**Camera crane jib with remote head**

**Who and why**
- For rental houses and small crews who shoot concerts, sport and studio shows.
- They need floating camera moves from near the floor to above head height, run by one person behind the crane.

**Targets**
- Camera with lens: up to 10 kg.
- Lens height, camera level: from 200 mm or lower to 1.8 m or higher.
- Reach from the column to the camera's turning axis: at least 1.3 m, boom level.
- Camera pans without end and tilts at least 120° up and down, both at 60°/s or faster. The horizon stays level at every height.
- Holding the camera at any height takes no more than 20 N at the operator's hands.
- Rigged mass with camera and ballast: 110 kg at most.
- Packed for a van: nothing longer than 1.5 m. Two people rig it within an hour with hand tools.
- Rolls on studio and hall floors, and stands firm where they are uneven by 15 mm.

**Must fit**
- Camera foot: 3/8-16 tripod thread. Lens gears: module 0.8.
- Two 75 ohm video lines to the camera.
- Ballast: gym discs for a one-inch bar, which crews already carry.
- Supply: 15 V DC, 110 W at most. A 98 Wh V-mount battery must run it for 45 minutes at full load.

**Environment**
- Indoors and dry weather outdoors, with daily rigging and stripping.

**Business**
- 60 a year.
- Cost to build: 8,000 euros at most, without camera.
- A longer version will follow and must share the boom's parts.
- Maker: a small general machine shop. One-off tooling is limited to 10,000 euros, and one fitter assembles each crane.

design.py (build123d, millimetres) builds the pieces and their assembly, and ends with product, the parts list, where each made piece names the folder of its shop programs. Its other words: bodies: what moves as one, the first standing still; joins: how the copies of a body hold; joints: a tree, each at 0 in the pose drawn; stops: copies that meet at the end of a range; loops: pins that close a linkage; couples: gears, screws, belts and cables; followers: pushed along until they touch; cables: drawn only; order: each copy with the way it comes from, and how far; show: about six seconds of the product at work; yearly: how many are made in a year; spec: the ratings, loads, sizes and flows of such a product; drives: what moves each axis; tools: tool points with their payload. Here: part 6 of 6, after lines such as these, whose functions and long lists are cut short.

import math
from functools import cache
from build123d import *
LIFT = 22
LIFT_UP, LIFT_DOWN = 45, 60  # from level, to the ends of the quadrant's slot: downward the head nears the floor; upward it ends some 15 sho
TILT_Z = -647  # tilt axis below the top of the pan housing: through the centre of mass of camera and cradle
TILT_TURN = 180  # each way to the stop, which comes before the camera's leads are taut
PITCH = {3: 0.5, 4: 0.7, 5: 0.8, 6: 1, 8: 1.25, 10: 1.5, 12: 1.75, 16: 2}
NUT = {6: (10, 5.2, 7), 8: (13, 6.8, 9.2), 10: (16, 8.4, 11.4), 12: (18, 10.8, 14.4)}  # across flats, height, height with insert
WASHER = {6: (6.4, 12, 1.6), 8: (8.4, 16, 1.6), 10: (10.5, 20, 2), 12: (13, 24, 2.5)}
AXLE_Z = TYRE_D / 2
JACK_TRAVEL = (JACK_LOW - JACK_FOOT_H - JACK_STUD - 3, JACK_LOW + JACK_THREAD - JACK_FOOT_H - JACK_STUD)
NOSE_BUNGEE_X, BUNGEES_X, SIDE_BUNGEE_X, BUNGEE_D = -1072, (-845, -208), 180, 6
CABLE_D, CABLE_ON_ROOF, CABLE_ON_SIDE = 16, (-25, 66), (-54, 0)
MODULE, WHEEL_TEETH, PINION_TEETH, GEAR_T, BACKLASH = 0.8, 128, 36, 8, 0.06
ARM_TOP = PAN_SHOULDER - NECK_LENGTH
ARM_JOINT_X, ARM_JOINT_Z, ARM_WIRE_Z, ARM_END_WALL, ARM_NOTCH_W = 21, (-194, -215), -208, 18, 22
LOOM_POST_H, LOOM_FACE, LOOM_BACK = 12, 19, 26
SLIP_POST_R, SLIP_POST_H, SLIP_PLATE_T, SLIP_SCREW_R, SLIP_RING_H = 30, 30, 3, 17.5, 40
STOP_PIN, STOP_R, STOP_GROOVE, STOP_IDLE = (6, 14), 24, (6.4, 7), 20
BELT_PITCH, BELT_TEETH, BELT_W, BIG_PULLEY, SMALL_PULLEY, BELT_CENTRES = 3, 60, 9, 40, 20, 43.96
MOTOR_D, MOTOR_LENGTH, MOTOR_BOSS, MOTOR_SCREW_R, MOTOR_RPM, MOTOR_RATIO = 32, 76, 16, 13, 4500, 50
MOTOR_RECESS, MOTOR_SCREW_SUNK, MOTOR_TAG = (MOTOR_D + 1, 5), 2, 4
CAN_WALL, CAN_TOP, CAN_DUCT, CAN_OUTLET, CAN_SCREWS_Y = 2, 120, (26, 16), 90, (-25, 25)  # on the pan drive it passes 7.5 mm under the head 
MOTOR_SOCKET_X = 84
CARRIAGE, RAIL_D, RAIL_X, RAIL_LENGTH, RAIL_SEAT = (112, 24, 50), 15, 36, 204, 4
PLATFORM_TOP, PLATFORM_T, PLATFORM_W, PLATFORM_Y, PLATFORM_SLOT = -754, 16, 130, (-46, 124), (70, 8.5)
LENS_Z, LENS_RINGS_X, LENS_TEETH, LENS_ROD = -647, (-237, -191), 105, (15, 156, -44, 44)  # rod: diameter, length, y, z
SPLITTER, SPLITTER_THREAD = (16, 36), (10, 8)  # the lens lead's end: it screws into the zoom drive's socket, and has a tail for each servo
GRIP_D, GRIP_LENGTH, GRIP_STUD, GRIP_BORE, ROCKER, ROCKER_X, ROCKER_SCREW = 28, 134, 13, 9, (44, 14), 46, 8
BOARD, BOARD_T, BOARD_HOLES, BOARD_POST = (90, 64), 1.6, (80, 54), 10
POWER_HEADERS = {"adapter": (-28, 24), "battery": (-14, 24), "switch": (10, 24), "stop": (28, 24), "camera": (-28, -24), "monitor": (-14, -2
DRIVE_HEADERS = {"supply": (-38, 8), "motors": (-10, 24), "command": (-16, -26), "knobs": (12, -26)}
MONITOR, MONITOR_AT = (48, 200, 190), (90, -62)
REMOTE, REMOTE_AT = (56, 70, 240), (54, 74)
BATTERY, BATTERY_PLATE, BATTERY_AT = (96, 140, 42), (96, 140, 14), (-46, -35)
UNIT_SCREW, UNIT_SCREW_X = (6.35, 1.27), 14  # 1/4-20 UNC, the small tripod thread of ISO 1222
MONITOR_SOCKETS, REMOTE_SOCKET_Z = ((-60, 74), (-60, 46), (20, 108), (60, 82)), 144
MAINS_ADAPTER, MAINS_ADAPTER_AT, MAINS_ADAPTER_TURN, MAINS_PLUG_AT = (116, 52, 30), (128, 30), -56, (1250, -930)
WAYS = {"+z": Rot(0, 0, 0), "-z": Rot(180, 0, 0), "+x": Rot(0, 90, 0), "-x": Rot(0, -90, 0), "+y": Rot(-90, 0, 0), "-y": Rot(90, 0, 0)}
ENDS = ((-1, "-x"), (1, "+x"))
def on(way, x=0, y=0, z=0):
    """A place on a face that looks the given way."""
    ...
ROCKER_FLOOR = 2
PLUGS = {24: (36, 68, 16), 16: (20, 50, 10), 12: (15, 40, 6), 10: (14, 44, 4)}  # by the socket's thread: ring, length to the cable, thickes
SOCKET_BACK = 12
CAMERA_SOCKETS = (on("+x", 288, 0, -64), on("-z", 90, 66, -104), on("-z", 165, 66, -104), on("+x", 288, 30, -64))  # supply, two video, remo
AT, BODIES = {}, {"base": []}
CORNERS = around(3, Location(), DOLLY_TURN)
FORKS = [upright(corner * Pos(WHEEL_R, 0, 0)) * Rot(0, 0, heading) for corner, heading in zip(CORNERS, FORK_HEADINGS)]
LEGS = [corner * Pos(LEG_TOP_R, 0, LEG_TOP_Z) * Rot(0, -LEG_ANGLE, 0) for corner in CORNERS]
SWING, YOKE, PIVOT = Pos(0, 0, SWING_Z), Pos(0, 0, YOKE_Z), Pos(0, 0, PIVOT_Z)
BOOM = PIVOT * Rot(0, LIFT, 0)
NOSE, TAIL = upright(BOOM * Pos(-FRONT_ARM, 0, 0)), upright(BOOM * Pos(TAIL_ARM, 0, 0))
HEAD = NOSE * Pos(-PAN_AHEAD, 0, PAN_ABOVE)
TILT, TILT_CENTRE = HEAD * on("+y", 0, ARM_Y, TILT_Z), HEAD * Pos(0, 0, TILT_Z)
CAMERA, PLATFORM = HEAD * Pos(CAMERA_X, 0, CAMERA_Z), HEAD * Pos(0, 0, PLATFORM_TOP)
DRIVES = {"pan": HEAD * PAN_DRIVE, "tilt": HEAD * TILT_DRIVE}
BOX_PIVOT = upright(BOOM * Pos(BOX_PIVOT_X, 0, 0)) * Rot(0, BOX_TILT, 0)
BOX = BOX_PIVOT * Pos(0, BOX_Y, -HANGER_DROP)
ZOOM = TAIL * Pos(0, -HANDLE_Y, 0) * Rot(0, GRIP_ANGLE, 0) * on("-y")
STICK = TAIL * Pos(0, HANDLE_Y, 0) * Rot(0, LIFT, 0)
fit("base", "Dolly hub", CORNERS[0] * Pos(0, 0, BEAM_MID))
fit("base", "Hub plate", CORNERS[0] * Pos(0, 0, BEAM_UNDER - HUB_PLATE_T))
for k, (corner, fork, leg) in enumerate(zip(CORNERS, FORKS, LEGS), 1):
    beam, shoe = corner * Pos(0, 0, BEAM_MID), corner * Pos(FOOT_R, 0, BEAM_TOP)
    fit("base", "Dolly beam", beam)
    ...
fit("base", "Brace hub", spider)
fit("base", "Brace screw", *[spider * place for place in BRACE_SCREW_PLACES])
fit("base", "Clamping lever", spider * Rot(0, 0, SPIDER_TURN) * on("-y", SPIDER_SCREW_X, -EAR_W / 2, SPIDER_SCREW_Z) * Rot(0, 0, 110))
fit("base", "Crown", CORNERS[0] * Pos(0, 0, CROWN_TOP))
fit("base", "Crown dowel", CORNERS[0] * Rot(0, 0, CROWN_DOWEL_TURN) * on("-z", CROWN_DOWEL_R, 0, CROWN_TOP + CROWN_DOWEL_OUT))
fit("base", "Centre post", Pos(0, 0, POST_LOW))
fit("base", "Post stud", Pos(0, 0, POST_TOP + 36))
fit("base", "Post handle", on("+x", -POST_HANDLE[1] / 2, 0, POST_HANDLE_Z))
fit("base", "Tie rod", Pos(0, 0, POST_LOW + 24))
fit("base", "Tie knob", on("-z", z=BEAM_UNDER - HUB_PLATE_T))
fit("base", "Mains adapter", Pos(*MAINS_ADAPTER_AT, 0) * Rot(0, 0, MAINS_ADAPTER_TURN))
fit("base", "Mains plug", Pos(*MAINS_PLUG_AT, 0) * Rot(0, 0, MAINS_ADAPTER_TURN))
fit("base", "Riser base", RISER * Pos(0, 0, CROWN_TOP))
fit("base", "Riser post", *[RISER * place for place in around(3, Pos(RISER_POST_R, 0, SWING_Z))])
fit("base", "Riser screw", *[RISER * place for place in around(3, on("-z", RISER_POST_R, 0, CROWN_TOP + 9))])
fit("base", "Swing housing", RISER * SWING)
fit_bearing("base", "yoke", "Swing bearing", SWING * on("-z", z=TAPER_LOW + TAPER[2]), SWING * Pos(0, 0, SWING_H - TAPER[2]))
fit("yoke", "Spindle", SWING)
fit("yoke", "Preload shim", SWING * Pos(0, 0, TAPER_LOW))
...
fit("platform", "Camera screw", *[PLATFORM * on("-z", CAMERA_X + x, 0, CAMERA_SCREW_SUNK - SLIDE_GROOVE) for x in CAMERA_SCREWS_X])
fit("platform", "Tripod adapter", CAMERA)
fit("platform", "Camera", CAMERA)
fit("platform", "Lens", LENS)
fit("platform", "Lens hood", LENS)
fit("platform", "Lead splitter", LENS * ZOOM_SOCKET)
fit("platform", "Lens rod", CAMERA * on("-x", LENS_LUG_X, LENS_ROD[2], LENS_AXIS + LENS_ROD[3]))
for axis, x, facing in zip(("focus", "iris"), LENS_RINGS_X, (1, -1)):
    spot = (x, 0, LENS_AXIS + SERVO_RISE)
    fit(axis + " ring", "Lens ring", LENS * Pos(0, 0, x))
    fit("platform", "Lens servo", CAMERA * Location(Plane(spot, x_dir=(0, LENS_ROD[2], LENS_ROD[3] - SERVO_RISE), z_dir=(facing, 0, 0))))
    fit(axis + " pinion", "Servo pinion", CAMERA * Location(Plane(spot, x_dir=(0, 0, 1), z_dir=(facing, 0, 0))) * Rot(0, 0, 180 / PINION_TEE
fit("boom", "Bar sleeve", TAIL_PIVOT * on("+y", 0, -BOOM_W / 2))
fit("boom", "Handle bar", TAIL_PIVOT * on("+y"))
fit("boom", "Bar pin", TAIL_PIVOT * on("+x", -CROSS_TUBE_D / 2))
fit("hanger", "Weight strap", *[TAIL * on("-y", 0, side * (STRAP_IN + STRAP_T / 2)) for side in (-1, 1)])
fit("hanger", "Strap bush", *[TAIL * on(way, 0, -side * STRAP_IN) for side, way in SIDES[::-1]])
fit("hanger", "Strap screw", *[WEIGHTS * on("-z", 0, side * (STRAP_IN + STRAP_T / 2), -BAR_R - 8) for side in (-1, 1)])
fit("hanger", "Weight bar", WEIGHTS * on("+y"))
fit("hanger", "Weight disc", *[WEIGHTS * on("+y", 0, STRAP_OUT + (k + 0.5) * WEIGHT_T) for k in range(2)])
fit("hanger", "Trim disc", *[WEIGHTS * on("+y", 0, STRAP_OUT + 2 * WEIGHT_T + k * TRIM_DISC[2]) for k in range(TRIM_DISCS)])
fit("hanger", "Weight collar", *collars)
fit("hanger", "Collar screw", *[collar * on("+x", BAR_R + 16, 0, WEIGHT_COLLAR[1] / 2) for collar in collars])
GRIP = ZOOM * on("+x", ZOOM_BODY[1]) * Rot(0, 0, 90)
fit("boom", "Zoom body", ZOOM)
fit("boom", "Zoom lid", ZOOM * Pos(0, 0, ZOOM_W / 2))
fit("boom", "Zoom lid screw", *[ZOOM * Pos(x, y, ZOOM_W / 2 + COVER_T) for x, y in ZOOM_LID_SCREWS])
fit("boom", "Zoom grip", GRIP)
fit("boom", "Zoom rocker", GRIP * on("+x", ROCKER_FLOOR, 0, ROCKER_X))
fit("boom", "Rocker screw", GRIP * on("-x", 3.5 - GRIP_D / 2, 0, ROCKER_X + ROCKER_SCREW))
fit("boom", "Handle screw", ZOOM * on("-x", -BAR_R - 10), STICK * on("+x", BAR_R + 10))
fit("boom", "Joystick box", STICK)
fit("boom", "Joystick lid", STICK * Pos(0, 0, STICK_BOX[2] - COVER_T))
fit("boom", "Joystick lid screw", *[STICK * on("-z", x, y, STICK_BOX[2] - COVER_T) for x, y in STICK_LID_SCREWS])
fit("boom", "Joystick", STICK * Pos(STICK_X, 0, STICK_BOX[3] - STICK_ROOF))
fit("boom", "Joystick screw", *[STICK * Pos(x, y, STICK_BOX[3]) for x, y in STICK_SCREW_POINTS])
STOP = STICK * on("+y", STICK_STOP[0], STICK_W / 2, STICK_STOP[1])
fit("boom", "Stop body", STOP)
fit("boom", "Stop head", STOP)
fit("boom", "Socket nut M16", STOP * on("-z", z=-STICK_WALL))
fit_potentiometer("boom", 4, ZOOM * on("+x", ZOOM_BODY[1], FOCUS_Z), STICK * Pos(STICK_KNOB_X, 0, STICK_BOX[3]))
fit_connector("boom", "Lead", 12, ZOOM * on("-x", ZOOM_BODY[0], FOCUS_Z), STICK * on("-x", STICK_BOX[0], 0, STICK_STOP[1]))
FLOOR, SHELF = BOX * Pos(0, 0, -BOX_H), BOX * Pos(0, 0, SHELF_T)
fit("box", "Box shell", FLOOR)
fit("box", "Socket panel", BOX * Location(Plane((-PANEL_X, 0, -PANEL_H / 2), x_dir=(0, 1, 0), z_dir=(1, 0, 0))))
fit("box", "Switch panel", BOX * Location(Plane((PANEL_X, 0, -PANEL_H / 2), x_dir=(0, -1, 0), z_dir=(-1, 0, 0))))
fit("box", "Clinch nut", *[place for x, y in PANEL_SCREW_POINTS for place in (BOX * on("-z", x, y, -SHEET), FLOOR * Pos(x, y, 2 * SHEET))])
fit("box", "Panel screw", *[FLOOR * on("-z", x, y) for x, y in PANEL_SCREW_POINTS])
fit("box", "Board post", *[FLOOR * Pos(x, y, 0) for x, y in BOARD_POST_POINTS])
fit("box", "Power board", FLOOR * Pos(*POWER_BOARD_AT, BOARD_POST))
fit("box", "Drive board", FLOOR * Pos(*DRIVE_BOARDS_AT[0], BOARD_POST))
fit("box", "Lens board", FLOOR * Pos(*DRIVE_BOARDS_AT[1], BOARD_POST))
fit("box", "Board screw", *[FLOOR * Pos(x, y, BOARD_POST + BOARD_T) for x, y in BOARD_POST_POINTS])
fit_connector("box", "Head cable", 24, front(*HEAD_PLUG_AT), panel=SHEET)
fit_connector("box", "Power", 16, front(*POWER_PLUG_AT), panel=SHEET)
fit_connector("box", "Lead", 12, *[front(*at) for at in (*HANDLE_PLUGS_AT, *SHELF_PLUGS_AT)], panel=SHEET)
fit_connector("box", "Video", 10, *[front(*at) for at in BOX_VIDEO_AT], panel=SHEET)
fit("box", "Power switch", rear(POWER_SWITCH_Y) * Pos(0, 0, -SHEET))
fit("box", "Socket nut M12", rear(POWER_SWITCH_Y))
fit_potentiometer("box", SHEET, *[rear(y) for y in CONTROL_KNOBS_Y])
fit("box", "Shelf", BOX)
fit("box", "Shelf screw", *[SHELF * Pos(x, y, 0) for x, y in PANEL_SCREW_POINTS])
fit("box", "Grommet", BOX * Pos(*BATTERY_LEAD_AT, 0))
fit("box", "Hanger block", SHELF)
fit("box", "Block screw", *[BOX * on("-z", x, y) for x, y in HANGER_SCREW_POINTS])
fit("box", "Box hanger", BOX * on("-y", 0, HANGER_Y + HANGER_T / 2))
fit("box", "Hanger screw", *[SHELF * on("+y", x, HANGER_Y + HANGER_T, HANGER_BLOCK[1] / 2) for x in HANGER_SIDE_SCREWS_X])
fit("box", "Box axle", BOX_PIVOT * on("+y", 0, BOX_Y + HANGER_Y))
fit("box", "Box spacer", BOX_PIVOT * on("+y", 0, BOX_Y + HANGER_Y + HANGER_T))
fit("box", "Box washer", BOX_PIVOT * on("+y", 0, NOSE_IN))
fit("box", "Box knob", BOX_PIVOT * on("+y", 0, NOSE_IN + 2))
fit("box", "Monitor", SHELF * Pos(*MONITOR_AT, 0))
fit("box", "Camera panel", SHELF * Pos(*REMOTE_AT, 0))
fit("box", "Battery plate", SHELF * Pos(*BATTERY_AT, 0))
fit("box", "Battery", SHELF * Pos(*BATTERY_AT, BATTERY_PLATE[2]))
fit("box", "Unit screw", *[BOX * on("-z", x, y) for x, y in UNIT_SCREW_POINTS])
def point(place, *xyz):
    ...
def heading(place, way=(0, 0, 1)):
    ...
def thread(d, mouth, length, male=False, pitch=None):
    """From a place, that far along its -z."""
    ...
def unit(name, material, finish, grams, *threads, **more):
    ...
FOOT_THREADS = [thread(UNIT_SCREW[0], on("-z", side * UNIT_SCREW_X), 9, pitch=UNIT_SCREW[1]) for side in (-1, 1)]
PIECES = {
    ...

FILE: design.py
    "Box knob": unit("star knob DIN 6336, 40 mm, stud M8 x 16", "steel", "black plastic", 28, thread(8, Location(), 16, True)),
    "Monitor": unit("9 inch field monitor, 15 V 15 W", "aluminium", "#26272b paint", 1300, *FOOT_THREADS),
    "Camera panel": unit("camera remote panel, 15 V 4 W", "aluminium", "black paint", 800, *FOOT_THREADS),
    "Battery plate": unit("V-mount plate with sprung latch, contacts and lead, 10 A", "PC V0", "black plastic", 120, *FOOT_THREADS),
    "Battery": unit("V-mount lithium battery 14.4 V 98 Wh 10 A, with protection board and thermistor", "PC V0", "black plastic", 680),
    "Unit screw": unit("socket cap screw 1/4-20 UNC x 1/2", "steel", "blackened steel", 5.5, thread(UNIT_SCREW[0], Location(), 12.7, True, UNIT_SCREW[1])),
}


# ---------------------------------------------------------------- joins
def copies(piece, *numbers):
    return [f"{piece}-{k}" for k in numbers or range(1, len(AT[piece]) + 1)]


def joined(how, first, second):
    """Shares the first copies out evenly among the second."""
    first, second = (copies(side) if isinstance(side, str) else side for side in (first, second))
    return [[copy, second[k * len(second) // len(first)], how] for k, copy in enumerate(first)]


JOINS = [
    *joined("press", "Crown dowel", "Crown"), *joined("press", "Shoe dowel", "Leg shoe"), *joined("press", "Leg pin", "Leg head"), *joined("press", "Foot pin", "Leg foot"),
    *joined("press", "Post handle", "Centre post"), *joined("press", "Rod pin", ["Front plug-1", "Rear plug-1"]),
    *joined("press", "Guide pin", "Lower leg"), *joined("press", "Collar pin", "Leg collar"), *joined("press", "Collar pin", "Leg tube"), *joined("clamp", "Leg collar", "Lower leg"), *joined("clamp", "Brace hub", "Centre post"),
    *joined("press", "Swing bearing outer", "Swing housing"), *joined("press", "Swing bearing inner", "Spindle"),
    *joined("press", "Lift hub", "Centre section"), *joined("press", "Lift bearing outer", "Lift hub"), *joined("snap", "Hub circlip", "Lift hub"),
    *joined("crimp", "Quadrant nut", "Centre section"), *joined("press", "Cross spacer", "Centre section"), *joined("press", "Cross tube", ["Nose section-1", "Tail section-1"]),
    *joined("press", "Bush", "Cross tube"), *joined("snap", "Axle clip", "Lift axle"), *joined("press", "Box axle", "Box hanger"),
    *joined("press", "Bar sleeve", "Tail section"), *joined("press", "Bar pin", "Bar sleeve"), *joined("press", "Bar pin", "Handle bar"), *joined("press", "Strap bush", "Weight strap"),
    *joined("press", "Arm dowel", "Pan arm"), *joined("press", "Case dowel", ["Pan arm-1", "Drop arm-1"]),
    *joined("tie", "Nose bungee", "Nose section"), *joined("tie", copies("Bungee") + copies("Side bungee"), "Centre section"),
    *joined("press", "Head bearing outer", ["Pan housing-1", "Drop arm-1"]), *joined("press", "Head bearing inner", "Head shaft"),
    *joined("press", "Rotor sleeve", "Slip ring rotor"), *joined("press", "Rotor sleeve", ["Head shaft-1"]), *joined("press", "Shaft key", ["Head shaft-2"]),
    *joined("press", "Pinion bearing outer", ["Drive case-1", "Drive lid-1", "Drive case-2", "Drive lid-2"]),
    *joined("clamp", "Lens servo", "Lens rod"), *joined("clamp", "Lens hood", "Lens"),
    *joined("press", "Clinch nut", ["Socket panel-1", "Switch panel-1"]), *joined("press", "Board post", "Box shell"),
    *joined("press", "Control knob", "Potentiometer"), *joined("snap", "Battery", "Battery plate"),
]

# ---------------------------------------------------------------- motion
X, Y, Z = [1, 0, 0], [0, 1, 0], [0, 0, 1]
LIFT_RANGE = [-LIFT_DOWN - LIFT, LIFT_UP - LIFT]
HEIGHT_RANGE = [TILT_Z + CARRIAGE[2] / 2 - (PLATFORM_TOP - RAIL_SEAT + RAIL_LENGTH), TILT_Z - CARRIAGE[2] / 2 - (PLATFORM_TOP + WASHER[8][2] + NUT[8][2])]
GEAR_RATIO, BELT_RATIO, LENS_RATIO = WHEEL_TEETH / PINION_TEETH, BIG_PULLEY / SMALL_PULLEY, LENS_TEETH / PINION_TEETH
HEAD_SPEED = round(6 * MOTOR_RPM / (MOTOR_RATIO * BELT_RATIO * GEAR_RATIO))
SERVO_NM, SERVO_SPEED, JACK_RANGE = 0.3, 270, [round(360 * mm / PITCH[12]) for mm in JACK_TRAVEL]


def joint(name, kind, fixed, moves, place, axis, **more):
    return {"name": name, "type": kind, "on": fixed, "moves": moves, "at": point(place), "axis": axis} | more


JOINTS = [
    joint("swing", "hinge", "base", "yoke", SWING, Z, holds_by=["Lock pad-1", "Swing housing-1"]),  # endless on the battery; the mains lead allows about a turn
    joint("lift", "hinge", "yoke", "boom", PIVOT, Y, range=LIFT_RANGE, holds_by=["Lock lining-1", "Quadrant-1"]),
    joint("nose", "hinge", "boom", "nose", NOSE, Y),
    joint("rod", "hinge", "yoke", "rod", rear_eye, Y),
    joint("hanger", "hinge", "boom", "hanger", TAIL, Y, slack=True),
    joint("box", "hinge", "boom", "box", BOX_PIVOT, Y),  # it hangs plumb by its own weight
    joint("pan", "hinge", "nose", "arm", HEAD, Z),
    joint("tilt", "hinge", "arm", "cradle", TILT_CENTRE, Y, range=[-TILT_TURN, TILT_TURN]),
    joint("tilt stop", "hinge", "arm", "tilt stop", TILT_CENTRE, Y, range=[-STOP_IDLE, STOP_IDLE]),
    joint("height", "slide", "cradle", "platform", slide, Z, range=HEIGHT_RANGE, holds_by=["Height lock-1", "Rail-1"]),
    joint("height screw", "hinge", "platform", "height screw", slide, Z, range=[360 * mm / PITCH[8] for mm in HEIGHT_RANGE], holds_by=["Height rod-1", "Carriage-1"]),
]
STOPS = [{"joint": "lift", "at": end, "between": ["Quadrant-1", "Lock bolt-1"]} for end in LIFT_RANGE] + [
    {"joint": "height", "at": end, "between": [copy, "Carriage-1"]} for end, copy in zip(HEIGHT_RANGE, ("Rail stop-1", "Height nut-1"))] + [
    {"joint": name, "at": side * end, "between": ["Stop pin-1", copy]} for name, end, copy in (("tilt", TILT_TURN, "Tilt hub-1"), ("tilt stop", STOP_IDLE, "Drop arm-1")) for side in (-1, 1)]
FOLLOWERS = [{"joint": "tilt stop", "between": ["Stop pin-1", "Tilt hub-1"], "pushed": True}]
COUPLES = [{"follows": "height", "drive": "height screw", "ratio": PITCH[8] / 360, "between": ["Carriage-1", "Height rod-1"]}]
MOTORS = []
for k, fork in enumerate(FORKS, 1):
    JOINTS += [
        joint(f"steering {k}", "hinge", "base", f"fork {k}", fork, Z, holds_by=[f"Steering lock-{k}", f"Fork stem-{k}"]),
        joint(f"wheel {k}", "hinge", f"fork {k}", f"wheel {k}", fork * Pos(0, 0, AXLE_Z), Y),
        joint(f"jack {k}", "screw", f"fork {k}", f"jack {k}", AT["Jack foot"][k - 1], Z, pitch=PITCH[12], range=JACK_RANGE, comes_out=True),
    ]
    STOPS.append({"joint": f"jack {k}", "at": JACK_RANGE[1], "between": [f"Jack foot-{k}", f"Jack block-{k}"]})
for k, (axis, drive) in enumerate(DRIVES.items(), 1):
    JOINTS += [joint(f"{axis} {part}", "hinge", "arm", f"{axis} {part}", drive * Pos(x, 0, 0), heading(drive)) for part, x in (("pinion", 0), ("rotor", BELT_CENTRES))]
    COUPLES += [
        {"follows": f"{axis} pinion", "drive": axis, "between": [f"Pinion-{k}", f"Head wheel-{k}"]} | ({"ratio": GEAR_RATIO, "planet": True} if axis == "pan" else {"ratio": -GEAR_RATIO}),
        {"follows": f"{axis} rotor", "drive": f"{axis} pinion", "between": [f"Small pulley-{k}", f"Big pulley-{k}"], "belt": f"Belt-{k}"},
    ]
    MOTORS.append({"joint": axis, "by": [f"Motor-{k}", f"Motor shaft-{k}"], "rated": 5, "peak": 10, "speed": HEAD_SPEED})
for k, axis in enumerate(("focus", "iris"), 1):
    JOINTS += [
        joint(axis, "hinge", "platform", axis + " ring", AT["Lens ring"][k - 1], X, range=[-60, 60]),
        joint(axis + " pinion", "hinge", "platform", axis + " pinion", AT["Servo pinion"][k - 1], X),
    ]
    COUPLES.append({"follows": axis + " pinion", "drive": axis, "ratio": -LENS_RATIO, "between": [f"Servo pinion-{k}", f"Lens ring-{k}"]})
    MOTORS.append({"joint": axis, "by": [f"Lens servo-{k}", f"Servo pinion-{k}"], "rated": 0.4, "peak": round(0.9 * SERVO_NM * LENS_RATIO, 2), "speed": round(SERVO_SPEED / LENS_RATIO)})


def lifted(angle):
    """The ballast and the control box hang plumb."""
    return {"lift": angle, "hanger": -angle, "box": -angle}


SHOW = [
    {"move": lifted(LIFT_RANGE[0] + 2) | {"tilt": 10, "focus": 40}, "seconds": 2},
    {"move": lifted(-15) | {"swing": 55, "pan": -110, "tilt": 0, "iris": 30}, "seconds": 1.8},
    {"move": lifted(LIFT_RANGE[1]) | {"swing": -35, "pan": 90, "tilt": -60, "focus": -30}, "seconds": 2.7},
    {"move": lifted(0) | {"swing": 0, "pan": 0, "tilt": 0, "focus": 0, "iris": 0}, "seconds": 1.5},
]


# ---------------------------------------------------------------- order of assembly
UP, DOWN, NEAR, FAR, FORE, AFT = (0, 0, 1), (0, 0, -1), (0, -1, 0), (0, 1, 0), (-1, 0, 0), (1, 0, 0)
ALONG_BOOM, BACK_BOOM = heading(BOOM, FORE), heading(BOOM, AFT)


def first(*names):
    return [{"put": list(names)}]


def put(piece, travel, *numbers, way="+z", also=()):
    """A step for each copy: it comes along one of its own axes, or from a direction of the whole."""
    steps = []
    for k in numbers or range(1, len(AT[piece]) + 1):
        side = heading(AT[piece][k - 1] * WAYS[way]) if isinstance(way, str) else list(way)
        steps.append({"put": [f"{name}-{k}" for name in (piece, *also)], "from": side, "travel": travel})
    return steps


def put_bearing(piece, travel, *numbers, way="+z"):
    return put(piece + " outer", travel, *numbers, way=way, also=[piece + " inner"])


def led(copy, *moves):
    return [{"put": [copy], "path": [[round(length * v, 4) for v in way] for way, length in moves]}]


def aside(name, way, travel, *steps):
    """Built on the bench, and then put in as one."""
    return [{"group": name, "steps": sum(steps, [])}] + ([{"put": ["@" + name], "from": list(way), "travel": travel}] if way else first("@" + name))


def share(k, count):
    """The copies that belong to the k-th of several like groups."""
    return range(count * (k - 1) + 1, count * k + 1)


def fork_steps(k):
    outer, inner = share(k, 2)
    wheel = aside(f"wheel {k}", DOWN, 200, first(f"Rim-{k}", f"Tyre-{k}", f"Wheel bearings-{k}"), put("Wheel spacer", 15, outer), put("Wheel spacer", 15, inner, way="-z"))
    return aside(
        f"fork {k}", DOWN, 90, first(f"Fork crown-{k}"), put("Fork stem", 100, k, way="-z"), put("Thrust washer", 75, k), put("Steering lock", 35, k),
        put("Fork leg", 15, outer, way="-z"), put("Fork leg", 15, inner), put("Fork screw", 30, *share(k, 4)), put("Jack block", 15, k), put("Jack screw", 55, *share(k, 2)),
        wheel, put("Axle screw", 145, k), put("Jack foot", 110, k, way="-z"))


def beam_steps(k):
    beam = aside(f"beam {k}", heading(CORNERS[k - 1], AFT), 100, first(f"Dolly beam-{k}"), put("Nut plate", 115, k, way="+x"), put("Nut plate screw", 20, *share(k, 2)))
    return beam + put("Hub bolt", 65, *share(k, 2)) + put("Hub nut", 15, *share(k, 2))


def leg_steps(k):
    top, foot = share(k, 2)
    lower = aside(
        f"lower leg {k}", heading(LEGS[k - 1], DOWN), 400, first(f"Lower leg-{k}"), put("Leg foot", 50, k), put("Foot pin", 45, k, way="-z"),
        put("Leg collar", 410, k), put("Leg guide", 90, k, way="-z"), put("Guide pin", 45, k, way="-z"))
    return aside(
        f"leg {k}", heading(LEGS[k - 1], DOWN), 60, first(f"Leg tube-{k}"), put("Leg head", 50, k), put("Leg pin", 50, k, way="-z"), lower, put("Collar pin", 15, *share(k, 2)),
        put("Clamping lever", 35, k), aside(f"shoe {k}", DOWN, 45, first(f"Leg shoe-{k}"), put("Shoe dowel", 15, k, way="-z")), put("Leg bolt", 60, foot), put("Leg nut", 15, foot),
    ) + put("Leg bolt", 60, top) + put("Leg nut", 15, top)


def drive_steps(k):
    low, high = share(k, 2)
    out, back = heading(AT["Drive case"][k - 1]), heading(AT["Drive case"][k - 1], DOWN)
    shaft = put("Pinion shaft", 45, k) + put("Pulley spacer", 35, k, way="-z") + put("Big pulley", 35, k, way="-z") + put("Big pulley screw", 15, k) + put("Pulley shim", 12, k, way="-z")
    belt = aside(f"belt {k}", back, 25, first(f"Small pulley-{k}"), led(f"Belt-{k}", (heading(AT["Drive case"][k - 1], AFT), BELT_CENTRES), (back, 15)))
    case = aside(f"drive case {k}", back, 40, first(f"Drive case-{k}"), put_bearing("Pinion bearing", 35, low))
    can = aside(f"motor can {k}", out, 85, first(f"Motor can-{k}"), put("Lead grommet", 10, k))
    return put("Case dowel", 10, low, high) + put("Motor socket", 15, k) + aside(
        f"drive {k}", out, 20, first(f"Drive lid-{k}"), put_bearing("Pinion bearing", 15, high), put("Motor", 30, k, way="-z", also=["Motor shaft"]), put("Motor screw", 20, *share(k, 4)),
        shaft, belt, put("Small pulley screw", 10, k), case, put("Lid screw", 20, *share(k, 2)),
        put("Clutch lining", 35, low), put("Pinion", 35, k), put("Clutch lining", 25, high), put("Clutch plate", 25, k),
        put("Disc spring", 20, low, high, way=out), put("Clutch washer", 20, k), put("Clutch nut", 20, k), put("Pinion guard", 35, k), put("Guard screw", 40, *share(k, 2)),
    ) + put("Case screw", 50, *share(k, 4)) + can + put("Can screw", 15, low, high) + put("Motor plug", 15, k)


def pot_steps(k, *moves):
    return led(f"Potentiometer-{k}", (heading(AT["Potentiometer"][k - 1], DOWN), 22), *moves) + put("Potentiometer nut", 25, k) + put("Control knob", 20, k)


def socket_steps(piece, nut, *pairs):
    return [step for socket_k, nut_k in pairs for step in put(piece + " socket", 20, socket_k) + put(nut, 18, nut_k)]

DOLLY = [
    first("Dolly hub-1"), *[beam_steps(k) for k in (1, 2, 3)], put("Hub plate", 15, way="-z"), put("Hub plate screw", 30),
    *[fork_steps(k) for k in (1, 2, 3)], put("Stem washer", 20), put("Dome nut", 20)]
TRIPOD = [
    first("Crown-1"), put("Crown dowel", 15, way="-z"),
    aside("centre post", DOWN, 90, first("Centre post-1"), put("Post stud", 30), put("Post handle", 75), put("Tie rod", 30, way="-z"), put("Brace hub", 180, way="-z"), put("Clamping lever", 35, 4)),
    *[leg_steps(k) for k in (1, 2, 3)], put("Brace", 40, way=DOWN), put("Brace nut", 20, way=DOWN), put("Brace bolt", 32), put("Brace screw", 22)]
COLUMN = [
    first("Swing housing-1"), put_bearing("Swing bearing", 25), put("Spindle", 70), put("Preload shim", 10, way="-z"), put("Thrust cap", 15), put("Spindle knob", 35), put("Lock ring", 60), put("Lock pad", 25),
    put("Lock boss", 20), put("Swing lock", 40), put("Riser post", 25, way="-z"), put("Riser base", 10, way="-z"), put("Riser screw", 45),
    put("Yoke base", 15), put("Spindle screw", 45), put("Yoke screw", 50), put("Yoke cheek", 35, way=UP), put("Cheek clamp", 10, 1), put("Cheek clamp", 10, 2, way="-z"), put("Cheek screw", 45), put("Spirit level", 10), put("Level screw", 25)]
CENTRE = [
    first("Centre section-1"), put("Quadrant nut", 20), put("Lift hub", 120, way="-z"), put("Hub circlip", 20),
    put_bearing("Lift bearing", 20, 1), put("Lift sleeve", 110), put_bearing("Lift bearing", 20, 2), put("Lift shim", 10), put("Cross spacer", 95), put("Stay button", 10), put("Stay button screw", 25),
    put("Quadrant spacer", 10), put("Quadrant", 10, way="-z"), put("Quadrant screw", 30), put("Stay lug", 10), put("Stay lug screw", 45), put("Latch nut", 10), put("Latch screw", 35, 3, 4, 7, 8)]
PIVOT_STEPS = [
    put("Lift axle", 170), put("Axle set screw", 20), put("Axle washer", 25), put("Axle clip", 70, way="-x"), put("Lock lining", 60, way=DOWN), put("Lock bolt", 45), put("Lock washer", 20), put("Lift lock", 20)]


def section_steps(k, name, way, *more):
    section = aside(
        name.lower(), way, 125, first(name + "-1"), put("Cross tube", 95, k), put("Bush", 20, *share(k, 2)), *more, put("Latch guide", 10, k), put("Latch screw", 35, 4 * k - 3, 4 * k - 2),
        put("Spigot", 170, k, way="-x"), put("Stay bracket", 10, *share(k, 2)), put("Bracket screw", 30, *share(k, 4)))
    return section + put("Joint knob", 20, k) + put("Draw screw", 95, k)


ROD_STEPS = [
    first("Rod tube-1"), put("Front plug", 55), put("Rear plug", 55), put("Rod pin", 25, way="-z"), put("Rod stud", 30, way="-z"), put("Jam nut", 60, 2), put("Jam nut", 35, 1, way="-z"),
    put("Turnbuckle", 25, way="-z"), put("Left jam nut", 10), put("Jam nut", 10, 3), put("Front eye", 30, way="-x", also=["Front ball"]), put("Rear eye", 35, way="-x", also=["Rear ball"])]
NOSE_STEPS = [
    put("Nose axle", 100), put("Nose plate", 10), put("Nose screw", 30), aside("levelling rod", ALONG_BOOM, 140, *ROD_STEPS),
    *[put(f"{end} {length} spacer", 60, way=way) for end, way in (("Nose", FORE), ("Yoke", AFT)) for length in ("long", "short")], put("Nose rod bolt", 135), put("Yoke rod bolt", 165), put("Rod bolt nut", 20)]
PAN_HOUSING = [
    first("Pan housing-1"), put_bearing("Head bearing", 15, 1), put("Head spacer", 135, 1), put_bearing("Head bearing", 115, 2), put("Head wheel", 15, 1), put("Wheel screw", 20, *share(1, 4)),
    put("Head shaft", 75, 1, way="-z"), put("Pan sleeve", 105), put("Shaft nut", 90, 1), put("Slip ring post", 110),
    aside("slip ring", UP, 90, first("Slip ring plate-1"), put("Slip ring body", 25, also=["Slip ring rotor"]), put("Slip ring screw", 30), put("Rotor sleeve", 15, way="-z")), put("Slip plate screw", 75),
    aside("pan cap", UP, 15, first("Pan cap-1"), socket_steps("Head cable", "Socket nut M24", (1, 1)), socket_steps("Video", "Socket nut M10", (1, 1), (2, 2))), put("Cap screw", 20)]
DROP_ARM = [
    first("Drop arm-1"), put_bearing("Head bearing", 15, 3), put("Head spacer", 40, 2), put_bearing("Head bearing", 15, 4), put("Lead socket", 15, 1), put("Blanking plug", 10), put("Lens socket", 15), put("Video socket", 15, 3, 4),
    *[led(copy, (FORE, 23), (NEAR, 30)) for copy in copies("Axis switch")], put("Loom socket", 45), put("Loom socket screw", 15), drive_steps(2),
    put("Head shaft", 75, 2, way="-z"), put("Shaft key", 25, way="+x"), put("Stop pin", 15),
    aside("tilt wheel", FAR, 60, first("Tilt hub-1"), put("Head wheel", 15, 2), put("Wheel screw", 20, *share(2, 4))), put("Shaft nut", 40, 2)]
PLATFORM_STEPS = [
    first("Platform-1"), put("Rail", 10), put("Rail foot screw", 30), put("Accessory screw", 12), put("Height rod", 40), put("Height washer", 230, 1), put("Height nut", 230, 1), put("Height washer", 20, 2), put("Height nut", 20, 2)]
HEAD_STEPS = [
    *PAN_HOUSING, aside("pan arm", DOWN, 130, first("Pan arm-1"), put("Arm dowel", 10), drive_steps(1)), put("Pan neck screw", 60),
    aside("drop arm", FAR, 30, *DROP_ARM), put("Arm screw", 55), put("Loom plug", 30), put("Loom plug screw", 25),
    put("Pan cover", 10, way="-z"), put("Pan cover screw", 12), put("Drop cover", 10), put("Drop cover screw", 12), put("Carriage", 10, way=NEAR), put("Carriage screw", 40), aside("platform", DOWN, 110, *PLATFORM_STEPS),
    put("Rail stop", 10), put("Rail stop screw", 15), put("Height jam nut", 25, way=UP), put("Height knob", 20), put("Height lock", 20),
    put("Bracket pad", 10, 1), put("Bracket pad", 10, 2, way="-z"), put("Head bracket", 10, 1), put("Head bracket", 10, 2, way="-z"), put("Housing screw", 35)]
CAMERA_STEPS = [
    first("Camera-1", "Tripod adapter-1", "Lens-1", "Lens ring-1", "Lens ring-2"), put("Camera plate", 10, way="-z"), put("Camera screw", 30), put("Lens rod", 60),
    put("Lens servo", 180, 2, 1, way=FORE, also=["Servo pinion"]), put("Lens hood", 25, way="-z")]
WEIGHT_STEPS = [
    first("Weight bar-1"), *[aside(f"strap {k}", way, 270, first(f"Weight strap-{k}"), put("Strap bush", 15, k)) for k, way in ((1, NEAR), (2, FAR))], put("Strap screw", 15)]
ZOOM_STEPS = [
    first("Zoom body-1"), put("Lead socket", 15, 2), pot_steps(1, (NEAR, 35)), aside("grip", heading(GRIP), 20, first("Zoom grip-1"), put("Zoom rocker", 20), put("Rocker screw", 25)), put("Zoom lid", 10), put("Zoom lid screw", 12)]
STICK_STEPS = [
    first("Joystick box-1"), put("Lead socket", 15, 3), pot_steps(2, (heading(STICK, DOWN), 70)), put("Stop body", 35, also=["Stop head"]),
    led("Socket nut M16-1", (NEAR, 28), (heading(STICK, DOWN), 50)), put("Joystick", 140, way="-z"), put("Joystick screw", 15), put("Joystick lid", 10, way="-z"), put("Joystick lid screw", 12)]
SOCKET_PANEL = [
    first("Socket panel-1"), put("Clinch nut", 8, *share(1, 4)), socket_steps("Head cable", "Socket nut M24", (2, 2)), socket_steps("Power", "Socket nut M16", (1, 2)),
    socket_steps("Lead", "Socket nut M12", (4, 1), (5, 2), (6, 3), (7, 4)), socket_steps("Video", "Socket nut M10", (5, 3), (6, 4))]
SWITCH_PANEL = [first("Switch panel-1"), put("Clinch nut", 8, *share(2, 4)), put("Power switch", 45, way="-z"), put("Socket nut M12", 25, 5), *[pot_steps(k) for k in (3, 4, 5, 6)]]
SHELF_STEPS = [
    first("Shelf-1"), put("Grommet", 10), put("Hanger block", 10), put("Block screw", 20), aside("box hanger", FAR, 10, first("Box hanger-1"), put("Box axle", 125, way="-z"), put("Box spacer", 115)), put("Hanger screw", 30),
    put("Monitor", 20), put("Camera panel", 20), put("Battery plate", 20), put("Unit screw", 15), put("Battery", 150, way="-y")]
BOX_STEPS = [
    first("Box shell-1"), put("Board post", 15, way="-z"), put("Power board", 120), put("Drive board", 120), put("Lens board", 120), put("Board screw", 120),
    aside("socket panel", heading(BOX), 125, *SOCKET_PANEL), aside("switch panel", heading(BOX), 125, *SWITCH_PANEL), put("Panel screw", 12),
    aside("shelf", heading(BOX), 15, *SHELF_STEPS), put("Shelf screw", 15)]
ORDER = sum([
    *DOLLY, aside("tripod", UP, 110, *TRIPOD), put("Shoe knob", 30), put("Tie knob", 20), aside("column", UP, 30, *COLUMN),
    aside("centre section", UP, 260, *CENTRE), *PIVOT_STEPS, section_steps(1, "Nose section", ALONG_BOOM),
    section_steps(2, "Tail section", BACK_BOOM, put("Bar sleeve", 95), put("Stay bracket", 10, 5), put("Anchor screw", 25)), *NOSE_STEPS,
    aside("weights", DOWN, 130, *WEIGHT_STEPS), put("Handle bar", 380), put("Bar pin", 50),
    aside("zoom handle", NEAR, 120, *ZOOM_STEPS), aside("joystick", FAR, 135, *STICK_STEPS), put("Handle screw", 20),
    aside("control box", NEAR, 110, *BOX_STEPS), put("Box washer", 10), put("Box knob", 20),
    # nose and tail are loaded in turn, so that the lift lock never holds more than 120 N m and the dolly stays down; they are stripped the other way round
    aside("head", FORE, 80, *HEAD_STEPS), put("Head knob", 20), put("Weight disc", 260, 1),
    aside("camera", UP, 30, *CAMERA_STEPS), put("Plate washer", 10), put("Plate lever", 35), put("Weight disc", 230, 2), put("Trim disc", 190), put("Weight collar", 260), put("Collar screw", 20),
    *[put(piece + " plug", 70) for piece in ("Head cable", "Power", "Lead", "Lens", "Video")], put("Lead splitter", 20),
    [{"put": [copy], "in_place": "tied"} for copy in copies("Nose bungee") + copies("Bungee") + copies("Side bungee")], put("Mains adapter", 40), put("Mains plug", 20),
], [])


# ---------------------------------------------------------------- cables
def via(body, frame, *points):
    return [[body, point(frame, *xyz), None] for xyz in points]


def leaving(body, place, length=0):
    return [[body, point(place, 0, 0, length), heading(place)]]


def entering(body, place, length=0):
    return [[body, point(place, 0, 0, length), heading(place, DOWN)]]


def cable(d, *parts, finish="black rubber"):
    """Where no direction is given, it runs on from the point before toward the next."""
    stations = [list(station) for part in parts for station in part]
    for k, station in enumerate(stations):
        before, here, after = (Vector(*stations[min(max(k + i, 0), len(stations) - 1)][1]) for i in (-1, 0, 1))
        onward = sum(((b - a).normalized() for a, b in ((before, here), (here, after)) if (b - a).length), Vector())
        station[2] = station[2] or [round(v, 4) for v in onward.normalized()]
    return {"d": d, "finish": finish, "through": stations}


def cable_end(piece, k):
    """The back of a plug."""
    m = {"Head cable": 24, "Power": 16, "Lead": 12, "Lens": 16, "Motor": 12, "Video": 10}[piece]
    return AT[piece + " plug"][k - 1] * Pos(0, 0, PLUGS[m][1])


def pins(piece, k):
    """The back of a socket."""
    return AT[piece + " socket"][k - 1] * on("-z", z=-SOCKET_BACK)


def lugs(k):
    return AT["Potentiometer"][k - 1] * on("-z", 0, 10, -3)


def power_header(name):
    return AT["Power board"][0] * Pos(*POWER_HEADERS[name], BOARD_T)


def drive_header(k, name):
    return (AT["Drive board"] + AT["Lens board"])[k - 1] * Pos(*DRIVE_HEADERS[name], BOARD_T)


def wire(body, d, start, end, *between, finish="black rubber"):
    return cable(d, leaving(body, start), *between, entering(body, end), finish=finish)


def in_box(d, start, end, *between, finish="black rubber"):
    return wire("box", d, start, end, via("box", FLOOR, *between), finish=finish)


def in_arm(d, start, end, *between, finish="black rubber"):
    return wire("arm", d, start, end, via("arm", HEAD, *between), finish=finish)


def loom_pins(side, y):
    """Where wires leave the socket in the drop arm."""
    return LOOM_SEAT * on(ENDS[side > 0][1], 5 * side, y, LOOM_POST_H - 3)


def motor_terminals(k, side):
    return AT["Motor"][k - 1] * on("+x", 9 * side + 0.3, 0, -MOTOR_LENGTH - MOTOR_TAG / 2)


def motor_lead(k, d, side, *inside):
    """From its plug in the arm, through the grommet and up the can's duct."""
    drive, grommet_at = AT["Drive case"][k - 1], AT["Lead grommet"][k - 1]
    return cable(d, leaving("arm", cable_end("Motor", k)), via("arm", drive, (MOTOR_SOCKET_X, 0, CAN_OUTLET - 14)), entering("arm", grommet_at, CAN_WALL), via("arm", drive, *inside), entering("arm", motor_terminals(k, side)))


def switch_terminal(k, side):
    return AT["Axis switch"][k - 1] * on("-z", 3.6 * side, 0, -13)


def monitor_socket(k):
    return AT["Monitor"][0] * on("-x", -MONITOR[0] / 2 - 34, *MONITOR_SOCKETS[k - 1])


WORLD, RED, GREY = Location(), "red rubber", "grey rubber"
CAMERA_LEAD, ZOOM_LEAD, STICK_LEAD, BOX_ZOOM, BOX_STICK, BOX_MONITOR, BOX_PANEL = range(1, 8)  # the copies of lead socket and plug
ROOF_RUN = [(x, *CABLE_ON_ROOF) for x in (0, *BUNGEES_X[::-1], NOSE_BUNGEE_X)]
LOOM = [
    *leaving("box", cable_end("Head cable", 2)), *via("box", WORLD, (192, -232, 1322), (116, -214, 1241)), *via("yoke", WORLD, (106, -180, 1163), (166, -136, 1100), (255, -88, 1163)),
    *via("boom", WORLD, (296, -58, 1303), (280, -58, 1461)), *via("boom", BOOM, (245, -56, -56), (SIDE_BUNGEE_X, *CABLE_ON_SIDE), (100, -47, 46), *ROOF_RUN),
    *via("boom", WORLD, (-1040, -24, 2296)), *via("nose", WORLD, (-1134, -16, 2395), (-1268, -8, 2449), (-1372, 0, 2420))]
CAMERA_RUN = [
    *leaving("arm", cable_end("Lead", CAMERA_LEAD)), *via("arm", CAMERA, (121, 184, 335), (163, 170, 255)), *via("platform", CAMERA, (215, 120, 73), (280, 80, -146), (329, -20, -184), (359, -50, -122))]
SPLITTER_END, SPLITTER_TAILS = (AT["Lead splitter"][0] * place for place in (Pos(0, 0, SPLITTER[1]), on("-x", -SPLITTER[0] / 2, 0, 26)))
REMOTE_SOCKET = AT["Camera panel"][0] * on("-x", -REMOTE[0] / 2 - 30, 0, REMOTE_SOCKET_Z)
ADAPTER_ENDS = [AT["Mains adapter"][0] * on(way, side * (MAINS_ADAPTER[0] / 2 + 18), 0, MAINS_ADAPTER[2] / 2) for side, way in ENDS]

# Supply rails
#   15 V, 8 A    from the mains adapter or the 14.4 V battery, through the power board's ideal diodes (0.5 W), its 10 A fuse and the power switch;
#                camera 2 A, fused 3 A (head cable, two slip ring ways a pole, camera lead); monitor and camera panel 1.3 A, fused 2 A (a lead each)
#   motor rail   15 V, 4.5 A, from the power board's relay, fused 4 A to the drive board and 1 A to the lens board;
#                the stop button on the joystick box lies in the coil's circuit, fused 0.2 A (joystick lead)
#   5 V, 0.1 A   from the regulator of drive board and lens board, for controller and potentiometers
# Drivers and inputs
#   pan and tilt motors, 12 V, 1.7 A each, limited to 1.9 A: the drive board's H-bridges, at 80 % duty; head cable, slip ring, loom plug, axis switches, motor leads
#   focus and iris servos, 0.35 A each, limited to 0.35 A: the lens board's H-bridges, their potentiometers to its "knobs" inputs; head cable, slip ring, lens lead, splitter
#   at switching on the lens board runs each ring gently to both ends and keeps within them; it stops a servo whose potentiometer stands still for half a second
#   joystick: "command" inputs of the drive board (joystick lead); pan speed, tilt speed and ramp knobs: its "knobs" inputs
#   focus and iris knobs: "command" inputs of the lens board (zoom and joystick leads); zoom rocker: through the zoom speed knob and the third axis switch to the lens's own drive
#   end resistors keep every potentiometer between 0.1 and 4.9 V; an input whose lead is out falls to 0 V, and the controller stops that motor
#   camera panel: data pair, cue light and record start through its lead, the head cable, the slip ring and the camera lead to the camera's remote socket
#   slip ring, 24 ways: pan 2, tilt 2, camera 4, lens servos 4, their potentiometers 4, zoom 2, camera panel 4, spare 2; the loom plug takes these 22 and the pan motor's 2
#   video: two coaxial ways through head cable, slip ring and loom plug, screened all along; there are no brakes, encoders or fans: the camera is balanced on the tilt axis
CABLES = [
    # mains cord and supply lead
    cable(7, leaving("base", AT["Mains plug"][0] * on("-x", -19, 0, 7)),
          via("base", WORLD, (1066, -675, 4), (882, -514, 4), (655, -393, 4), (459, -221, 4), (339, -134, 4), (225, -85, 5)), entering("base", ADAPTER_ENDS[1])),
    cable(6, leaving("base", ADAPTER_ENDS[0]), via("base", WORLD, (30, 165, 4), (-60, 215, 4), (-165, 215, 12), (-150, 150, 112), (-32, 130, 236), (38, 135, 345), (72, 130, 472), (41, 95, 654), (34, 85, 895), (84, 100, 1076), (62, 100, 1200), (-10, 88, 1262)),
          via("yoke", WORLD, (-78, 20, 1272), (-40, -70, 1262), (50, -92, 1256)), via("box", WORLD, (150, -150, 1286), (245, -180, 1334)), entering("box", cable_end("Power", 1))),
    # head cable, with the two video lines that leave its jacket at the arch
    cable(CABLE_D, LOOM, entering("nose", cable_end("Head cable", 1))),
    cable(4, LOOM, via("nose", HEAD, (-8, -10, 128), (-30, -4, 98)), entering("nose", cable_end("Video", 1))),
    cable(4, LOOM[:-1], via("nose", HEAD, (60, 0, 156), (36, 0, 116)), entering("nose", cable_end("Video", 2))),
    # handles, monitor and camera panel
    cable(4, leaving("box", cable_end("Lead", BOX_ZOOM)), via("box", WORLD, (215, -140, 1328), (122, -150, 1266), (96, -150, 1172), (175, -110, 1084), (338, -40, 1085), (495, -15, 1097)),
          via("boom", WORLD, (663, 30, 1210), (752, 52, 1380), (790, 52, 1420)), via("hanger", WORLD, (821, 50, 1359), (837, 0, 1200), (856, -50, 1100), (858, -95, 1165), (885, -95, 1245)),
          via("boom", WORLD, (926, -95, 1305), (912, -130, 1348), (866, -180, 1372), (864, -212, 1396)), entering("boom", cable_end("Lead", ZOOM_LEAD))),
    cable(4, leaving("box", cable_end("Lead", BOX_STICK)), via("box", WORLD, (215, -105, 1328), (130, -125, 1266), (106, -135, 1172), (175, -100, 1084), (338, -30, 1085), (495, 20, 1090)),
          via("boom", WORLD, (663, 130, 1205), (752, 170, 1380), (738, 195, 1455), (756, 213, 1478)), entering("boom", cable_end("Lead", STICK_LEAD))),
    wire("box", 4, cable_end("Video", 5), monitor_socket(3), via("box", WORLD, (240, -268, 1368), (305, -250, 1447), (417, -228, 1527), (490, -222, 1522)), finish=RED),
    wire("box", 4, cable_end("Video", 6), monitor_socket(1), via("box", WORLD, (241, -200, 1353), (262, -290, 1326), (350, -310, 1376), (470, -305, 1462)), finish=RED),
    wire("box", 6, cable_end("Lead", BOX_MONITOR), monitor_socket(2), via("box", WORLD, (275, -150, 1390), (305, -220, 1420), (385, -288, 1456), (470, -294, 1450))),
    wire("box", 5, cable_end("Lead", BOX_PANEL), REMOTE_SOCKET, via("box", WORLD, (296, -98, 1385), (345, -100, 1458), (430, -104, 1535))),
    # in the control box
    in_box(4, pins("Power", 1), power_header("adapter"), (-105, 30, 46), (-84, 70, 46), finish=RED),
    cable(5, leaving("box", AT["Battery plate"][0] * on("-x", -BATTERY_PLATE[0] / 2, -20, BATTERY_PLATE[2] / 2)), via("box", SHELF, (-114, -42, 16), (-114, -10, 30)), entering("box", AT["Grommet"][0], 12),
          via("box", FLOOR, (-106, 22, 96), (-70, 62, 70)), entering("box", power_header("battery")), finish=RED),
    in_box(4, AT["Power switch"][0] * on("-z", 8.7, 0, -26), power_header("switch"), (60, -50, 84), (-24, 64, 66), finish=RED),
    in_box(2, pins("Lead", BOX_STICK), power_header("stop"), (-95, 90, 58), (-34, 82, 52)),
    in_box(4, pins("Head cable", 2), power_header("camera"), (-100, -30, 52), (-80, 16, 44), finish=RED),
    in_box(4, pins("Lead", BOX_MONITOR), power_header("monitor"), (-90, 40, 72), finish=RED),
    in_box(3, pins("Lead", BOX_PANEL), power_header("monitor"), (-88, 64, 78), finish=RED),
    in_box(3, pins("Lead", BOX_PANEL), pins("Head cable", 2), (-104, 56, 92), (-100, -24, 80), finish=GREY),
    in_box(4, power_header("head"), drive_header(1, "supply"), (-10, -8, 50), finish=RED),
    in_box(4, power_header("lens"), drive_header(2, "supply"), (-2, 42, 48), finish=RED),
    in_box(5, pins("Head cable", 2), drive_header(1, "motors"), (-60, -44, 58), (34, -30, 56)),
    in_box(4, pins("Head cable", 2), drive_header(2, "motors"), (-70, -30, 70), (36, 62, 64)),
    in_box(3, pins("Lead", BOX_STICK), drive_header(1, "command"), (-80, 62, 84), (30, -62, 70), finish=GREY),
    in_box(2, pins("Lead", BOX_STICK), drive_header(2, "command"), (-78, 74, 66), (24, 36, 66), finish=GREY),
    in_box(3, pins("Lead", BOX_ZOOM), drive_header(2, "command"), (-80, 46, 56), (28, 26, 58), finish=GREY),
    in_box(3, pins("Head cable", 2), drive_header(2, "knobs"), (-60, -56, 76), (58, 12, 62), finish=GREY),
    *[in_box(2.5, lugs(k), drive_header(1, "knobs"), (96, -50, 64), finish=GREY) for k in (3, 4, 5)],
    in_box(2.5, lugs(6), pins("Lead", BOX_ZOOM), (60, 80, 90), (-70, 54, 66), finish=GREY),
    in_box(2.5, lugs(6), pins("Head cable", 2), (60, 60, 98), (-70, -44, 84), finish=GREY),
    in_box(2.5, pins("Video", 5), pins("Head cable", 2), (-108, -70, 68)),
    in_box(2.5, pins("Video", 6), pins("Head cable", 2), (-108, -30, 68)),
    # in the handles
    wire("boom", 2, pins("Lead", ZOOM_LEAD), lugs(1), finish=GREY),

    cable(2, leaving("boom", pins("Lead", ZOOM_LEAD)), via("boom", ZOOM, (10, -28, -6), (21, -12, 0)), entering("boom", GRIP * on("-z", z=-GRIP_STUD)), via("boom", GRIP, (0, 0, 20), (ROCKER_FLOOR, 0, 32)), finish=GREY),
    wire("boom", 3, pins("Lead", STICK_LEAD), AT["Joystick"][0] * on("-x", -20, -10, -22), via("boom", STICK, (-110, -10, 12)), finish=GREY),
    wire("boom", 2, pins("Lead", STICK_LEAD), lugs(2), finish=GREY),
    wire("boom", 2, pins("Lead", STICK_LEAD), STOP * on("-z", z=-28), via("boom", STICK, (-118, -8, 6))),
    # in the head: to the slip ring, and from it and the pan motor's socket to the loom plug
    wire("nose", 7, pins("Head cable", 1), SLIP * Pos(0, 0, SLIP_RING_H)),
    *[wire("nose", 2, pins("Video", k), SLIP * Pos(7 * side, 0, SLIP_RING_H)) for k, side in ((1, -1), (2, 1))],
    in_arm(8, SLIP * on("-z", z=-22), LOOM_SEAT * on("+y", 0, 27, LOOM_BACK - 2), (0, 0, -140), (0, 0, ARM_TOP - 2), (0, 26, -209), (0, 120, ARM_WIRE_Z), (0, 160, ARM_WIRE_Z), (0, 180, -228)),
    in_arm(2, pins("Motor", 1), LOOM_SEAT * on("+y", 3, 27, LOOM_BACK - 2), (6, 160, ARM_WIRE_Z), (6, 180, -228), finish=RED),
    in_arm(2, pins("Motor", 1), LOOM_SEAT * on("+y", -3, 27, LOOM_BACK - 2), (-6, 160, ARM_WIRE_Z), (-6, 180, -228)),
    # in the drop arm: from the loom socket to the switches and sockets
    in_arm(4, loom_pins(1, 14), pins("Lead", CAMERA_LEAD), (11, 188, -266), finish=RED),
    *[in_arm(2, loom_pins(-1, -6 * k), switch_terminal(k, 1), (-12, 188, -326), finish=RED) for k in (1, 2, 3)],
    in_arm(2, switch_terminal(1, -1), loom_pins(-1, 12), (-15, 182, -318), finish=RED),
    in_arm(2, switch_terminal(2, -1), pins("Motor", 2), (-8, 180, -400), (-2, 172, -476), finish=RED),
    in_arm(2, loom_pins(-1, 0), pins("Motor", 2), (-15, 194, -326), (-10, 174, -400), (-4, 172, -476)),
    in_arm(4, loom_pins(-1, 6), pins("Lens", 1), (-14, 176, -326), (-4, 174, -406)),
    in_arm(2, switch_terminal(3, -1), pins("Lens", 1), (-6, 180, -412), finish=RED),
    *[in_arm(2, loom_pins(1, 10 - 16 * k), pins("Video", k + 2), (8 + 4 * k, 173, -324), (4 * k, 171, -410)) for k in (1, 2)],
    # the motors' leads, each with two cores
    *[motor_lead(k, 4, 1, (64, 0, 98), (62, 0, 108)) for k in (1, 2)],
    *[motor_lead(k, 2, -1, (64, 0, 98), (62, 3, 109), (50, 5, 113)) for k in (1, 2)],
    # drop arm to camera and lens, with slack for half a turn of tilt each way, wherever the camera is slid to balance; the camera lead forks to the supply and remote sockets
    cable(5, CAMERA_RUN, via("platform", CAMERA, (330, -8, -70)), entering("platform", CAMERA * CAMERA_SOCKETS[0])),
    cable(4, CAMERA_RUN, via("platform", CAMERA, (330, 20, -70)), entering("platform", CAMERA * CAMERA_SOCKETS[3])),
    cable(4, leaving("arm", cable_end("Video", 3)), via("arm", CAMERA, (126, 184, 165), (192, 170, 105)), via("platform", CAMERA, (272, 150, 16), (309, 125, -89), (270, 100, -181), (198, 85, -213), (119, 70, -184)),
          entering("platform", CAMERA * CAMERA_SOCKETS[1]), finish=RED),
    cable(4, leaving("arm", cable_end("Video", 4)), via("arm", CAMERA, (126, 184, 136), (192, 178, 90)), via("platform", CAMERA, (284, 160, -17), (304, 135, -109), (258, 100, -149), (195, 74, -146)),
          entering("platform", CAMERA * CAMERA_SOCKETS[2]), finish=RED),
    cable(10, leaving("arm", cable_end("Lens", 1)), via("arm", CAMERA, (-116, 184, 168), (-150, 178, 105)), via("platform", CAMERA, (-143, 135, -26), (-128, 120, -167), (-152, 90, -260), (-178, 60, -210)),
          entering("platform", SPLITTER_END)),
    # the splitter's tails: focus servo, iris servo
    wire("platform", 2.5, SPLITTER_TAILS, AT["Lens servo"][0] * on("-y", 0, -13, -34),
         via("platform", CAMERA, (-196, 36, -116), (-200, -10, -146), (-216, -44, -128), (-222, -56, -50), (-224, -62, 16), (-238, -26, 68), (-262, 8, 66))),
    wire("platform", 2.5, SPLITTER_TAILS, AT["Lens servo"][1] * on("+y", 0, 13, -34), via("platform", CAMERA, (-198, 68, -88), (-194, 76, -20), (-184, 46, 50), (-168, 22, 66))),
]

product = {
    "name": "Camera crane with remote head", "yearly": 60, "pieces": PIECES, "bodies": BODIES, "joins": JOINS, "joints": JOINTS, "stops": STOPS,
    "loops": [{"between": ["rod", "nose"], "at": point(front_eye), "axis": Y}], "couples": COUPLES, "followers": FOLLOWERS, "drives": MOTORS,
    "tools": [{"on": "Camera plate-1", "at": point(TILT_CENTRE), "payload_kg": 10}],
    "cables": CABLES, "order": ORDER, "show": SHOW,
    "spec": {"grams": 84000, "volts": 15, "watts": 110},  # the mass is an estimate: 57 kg of crane, 20 kg of ballast and a 7 kg camera
}
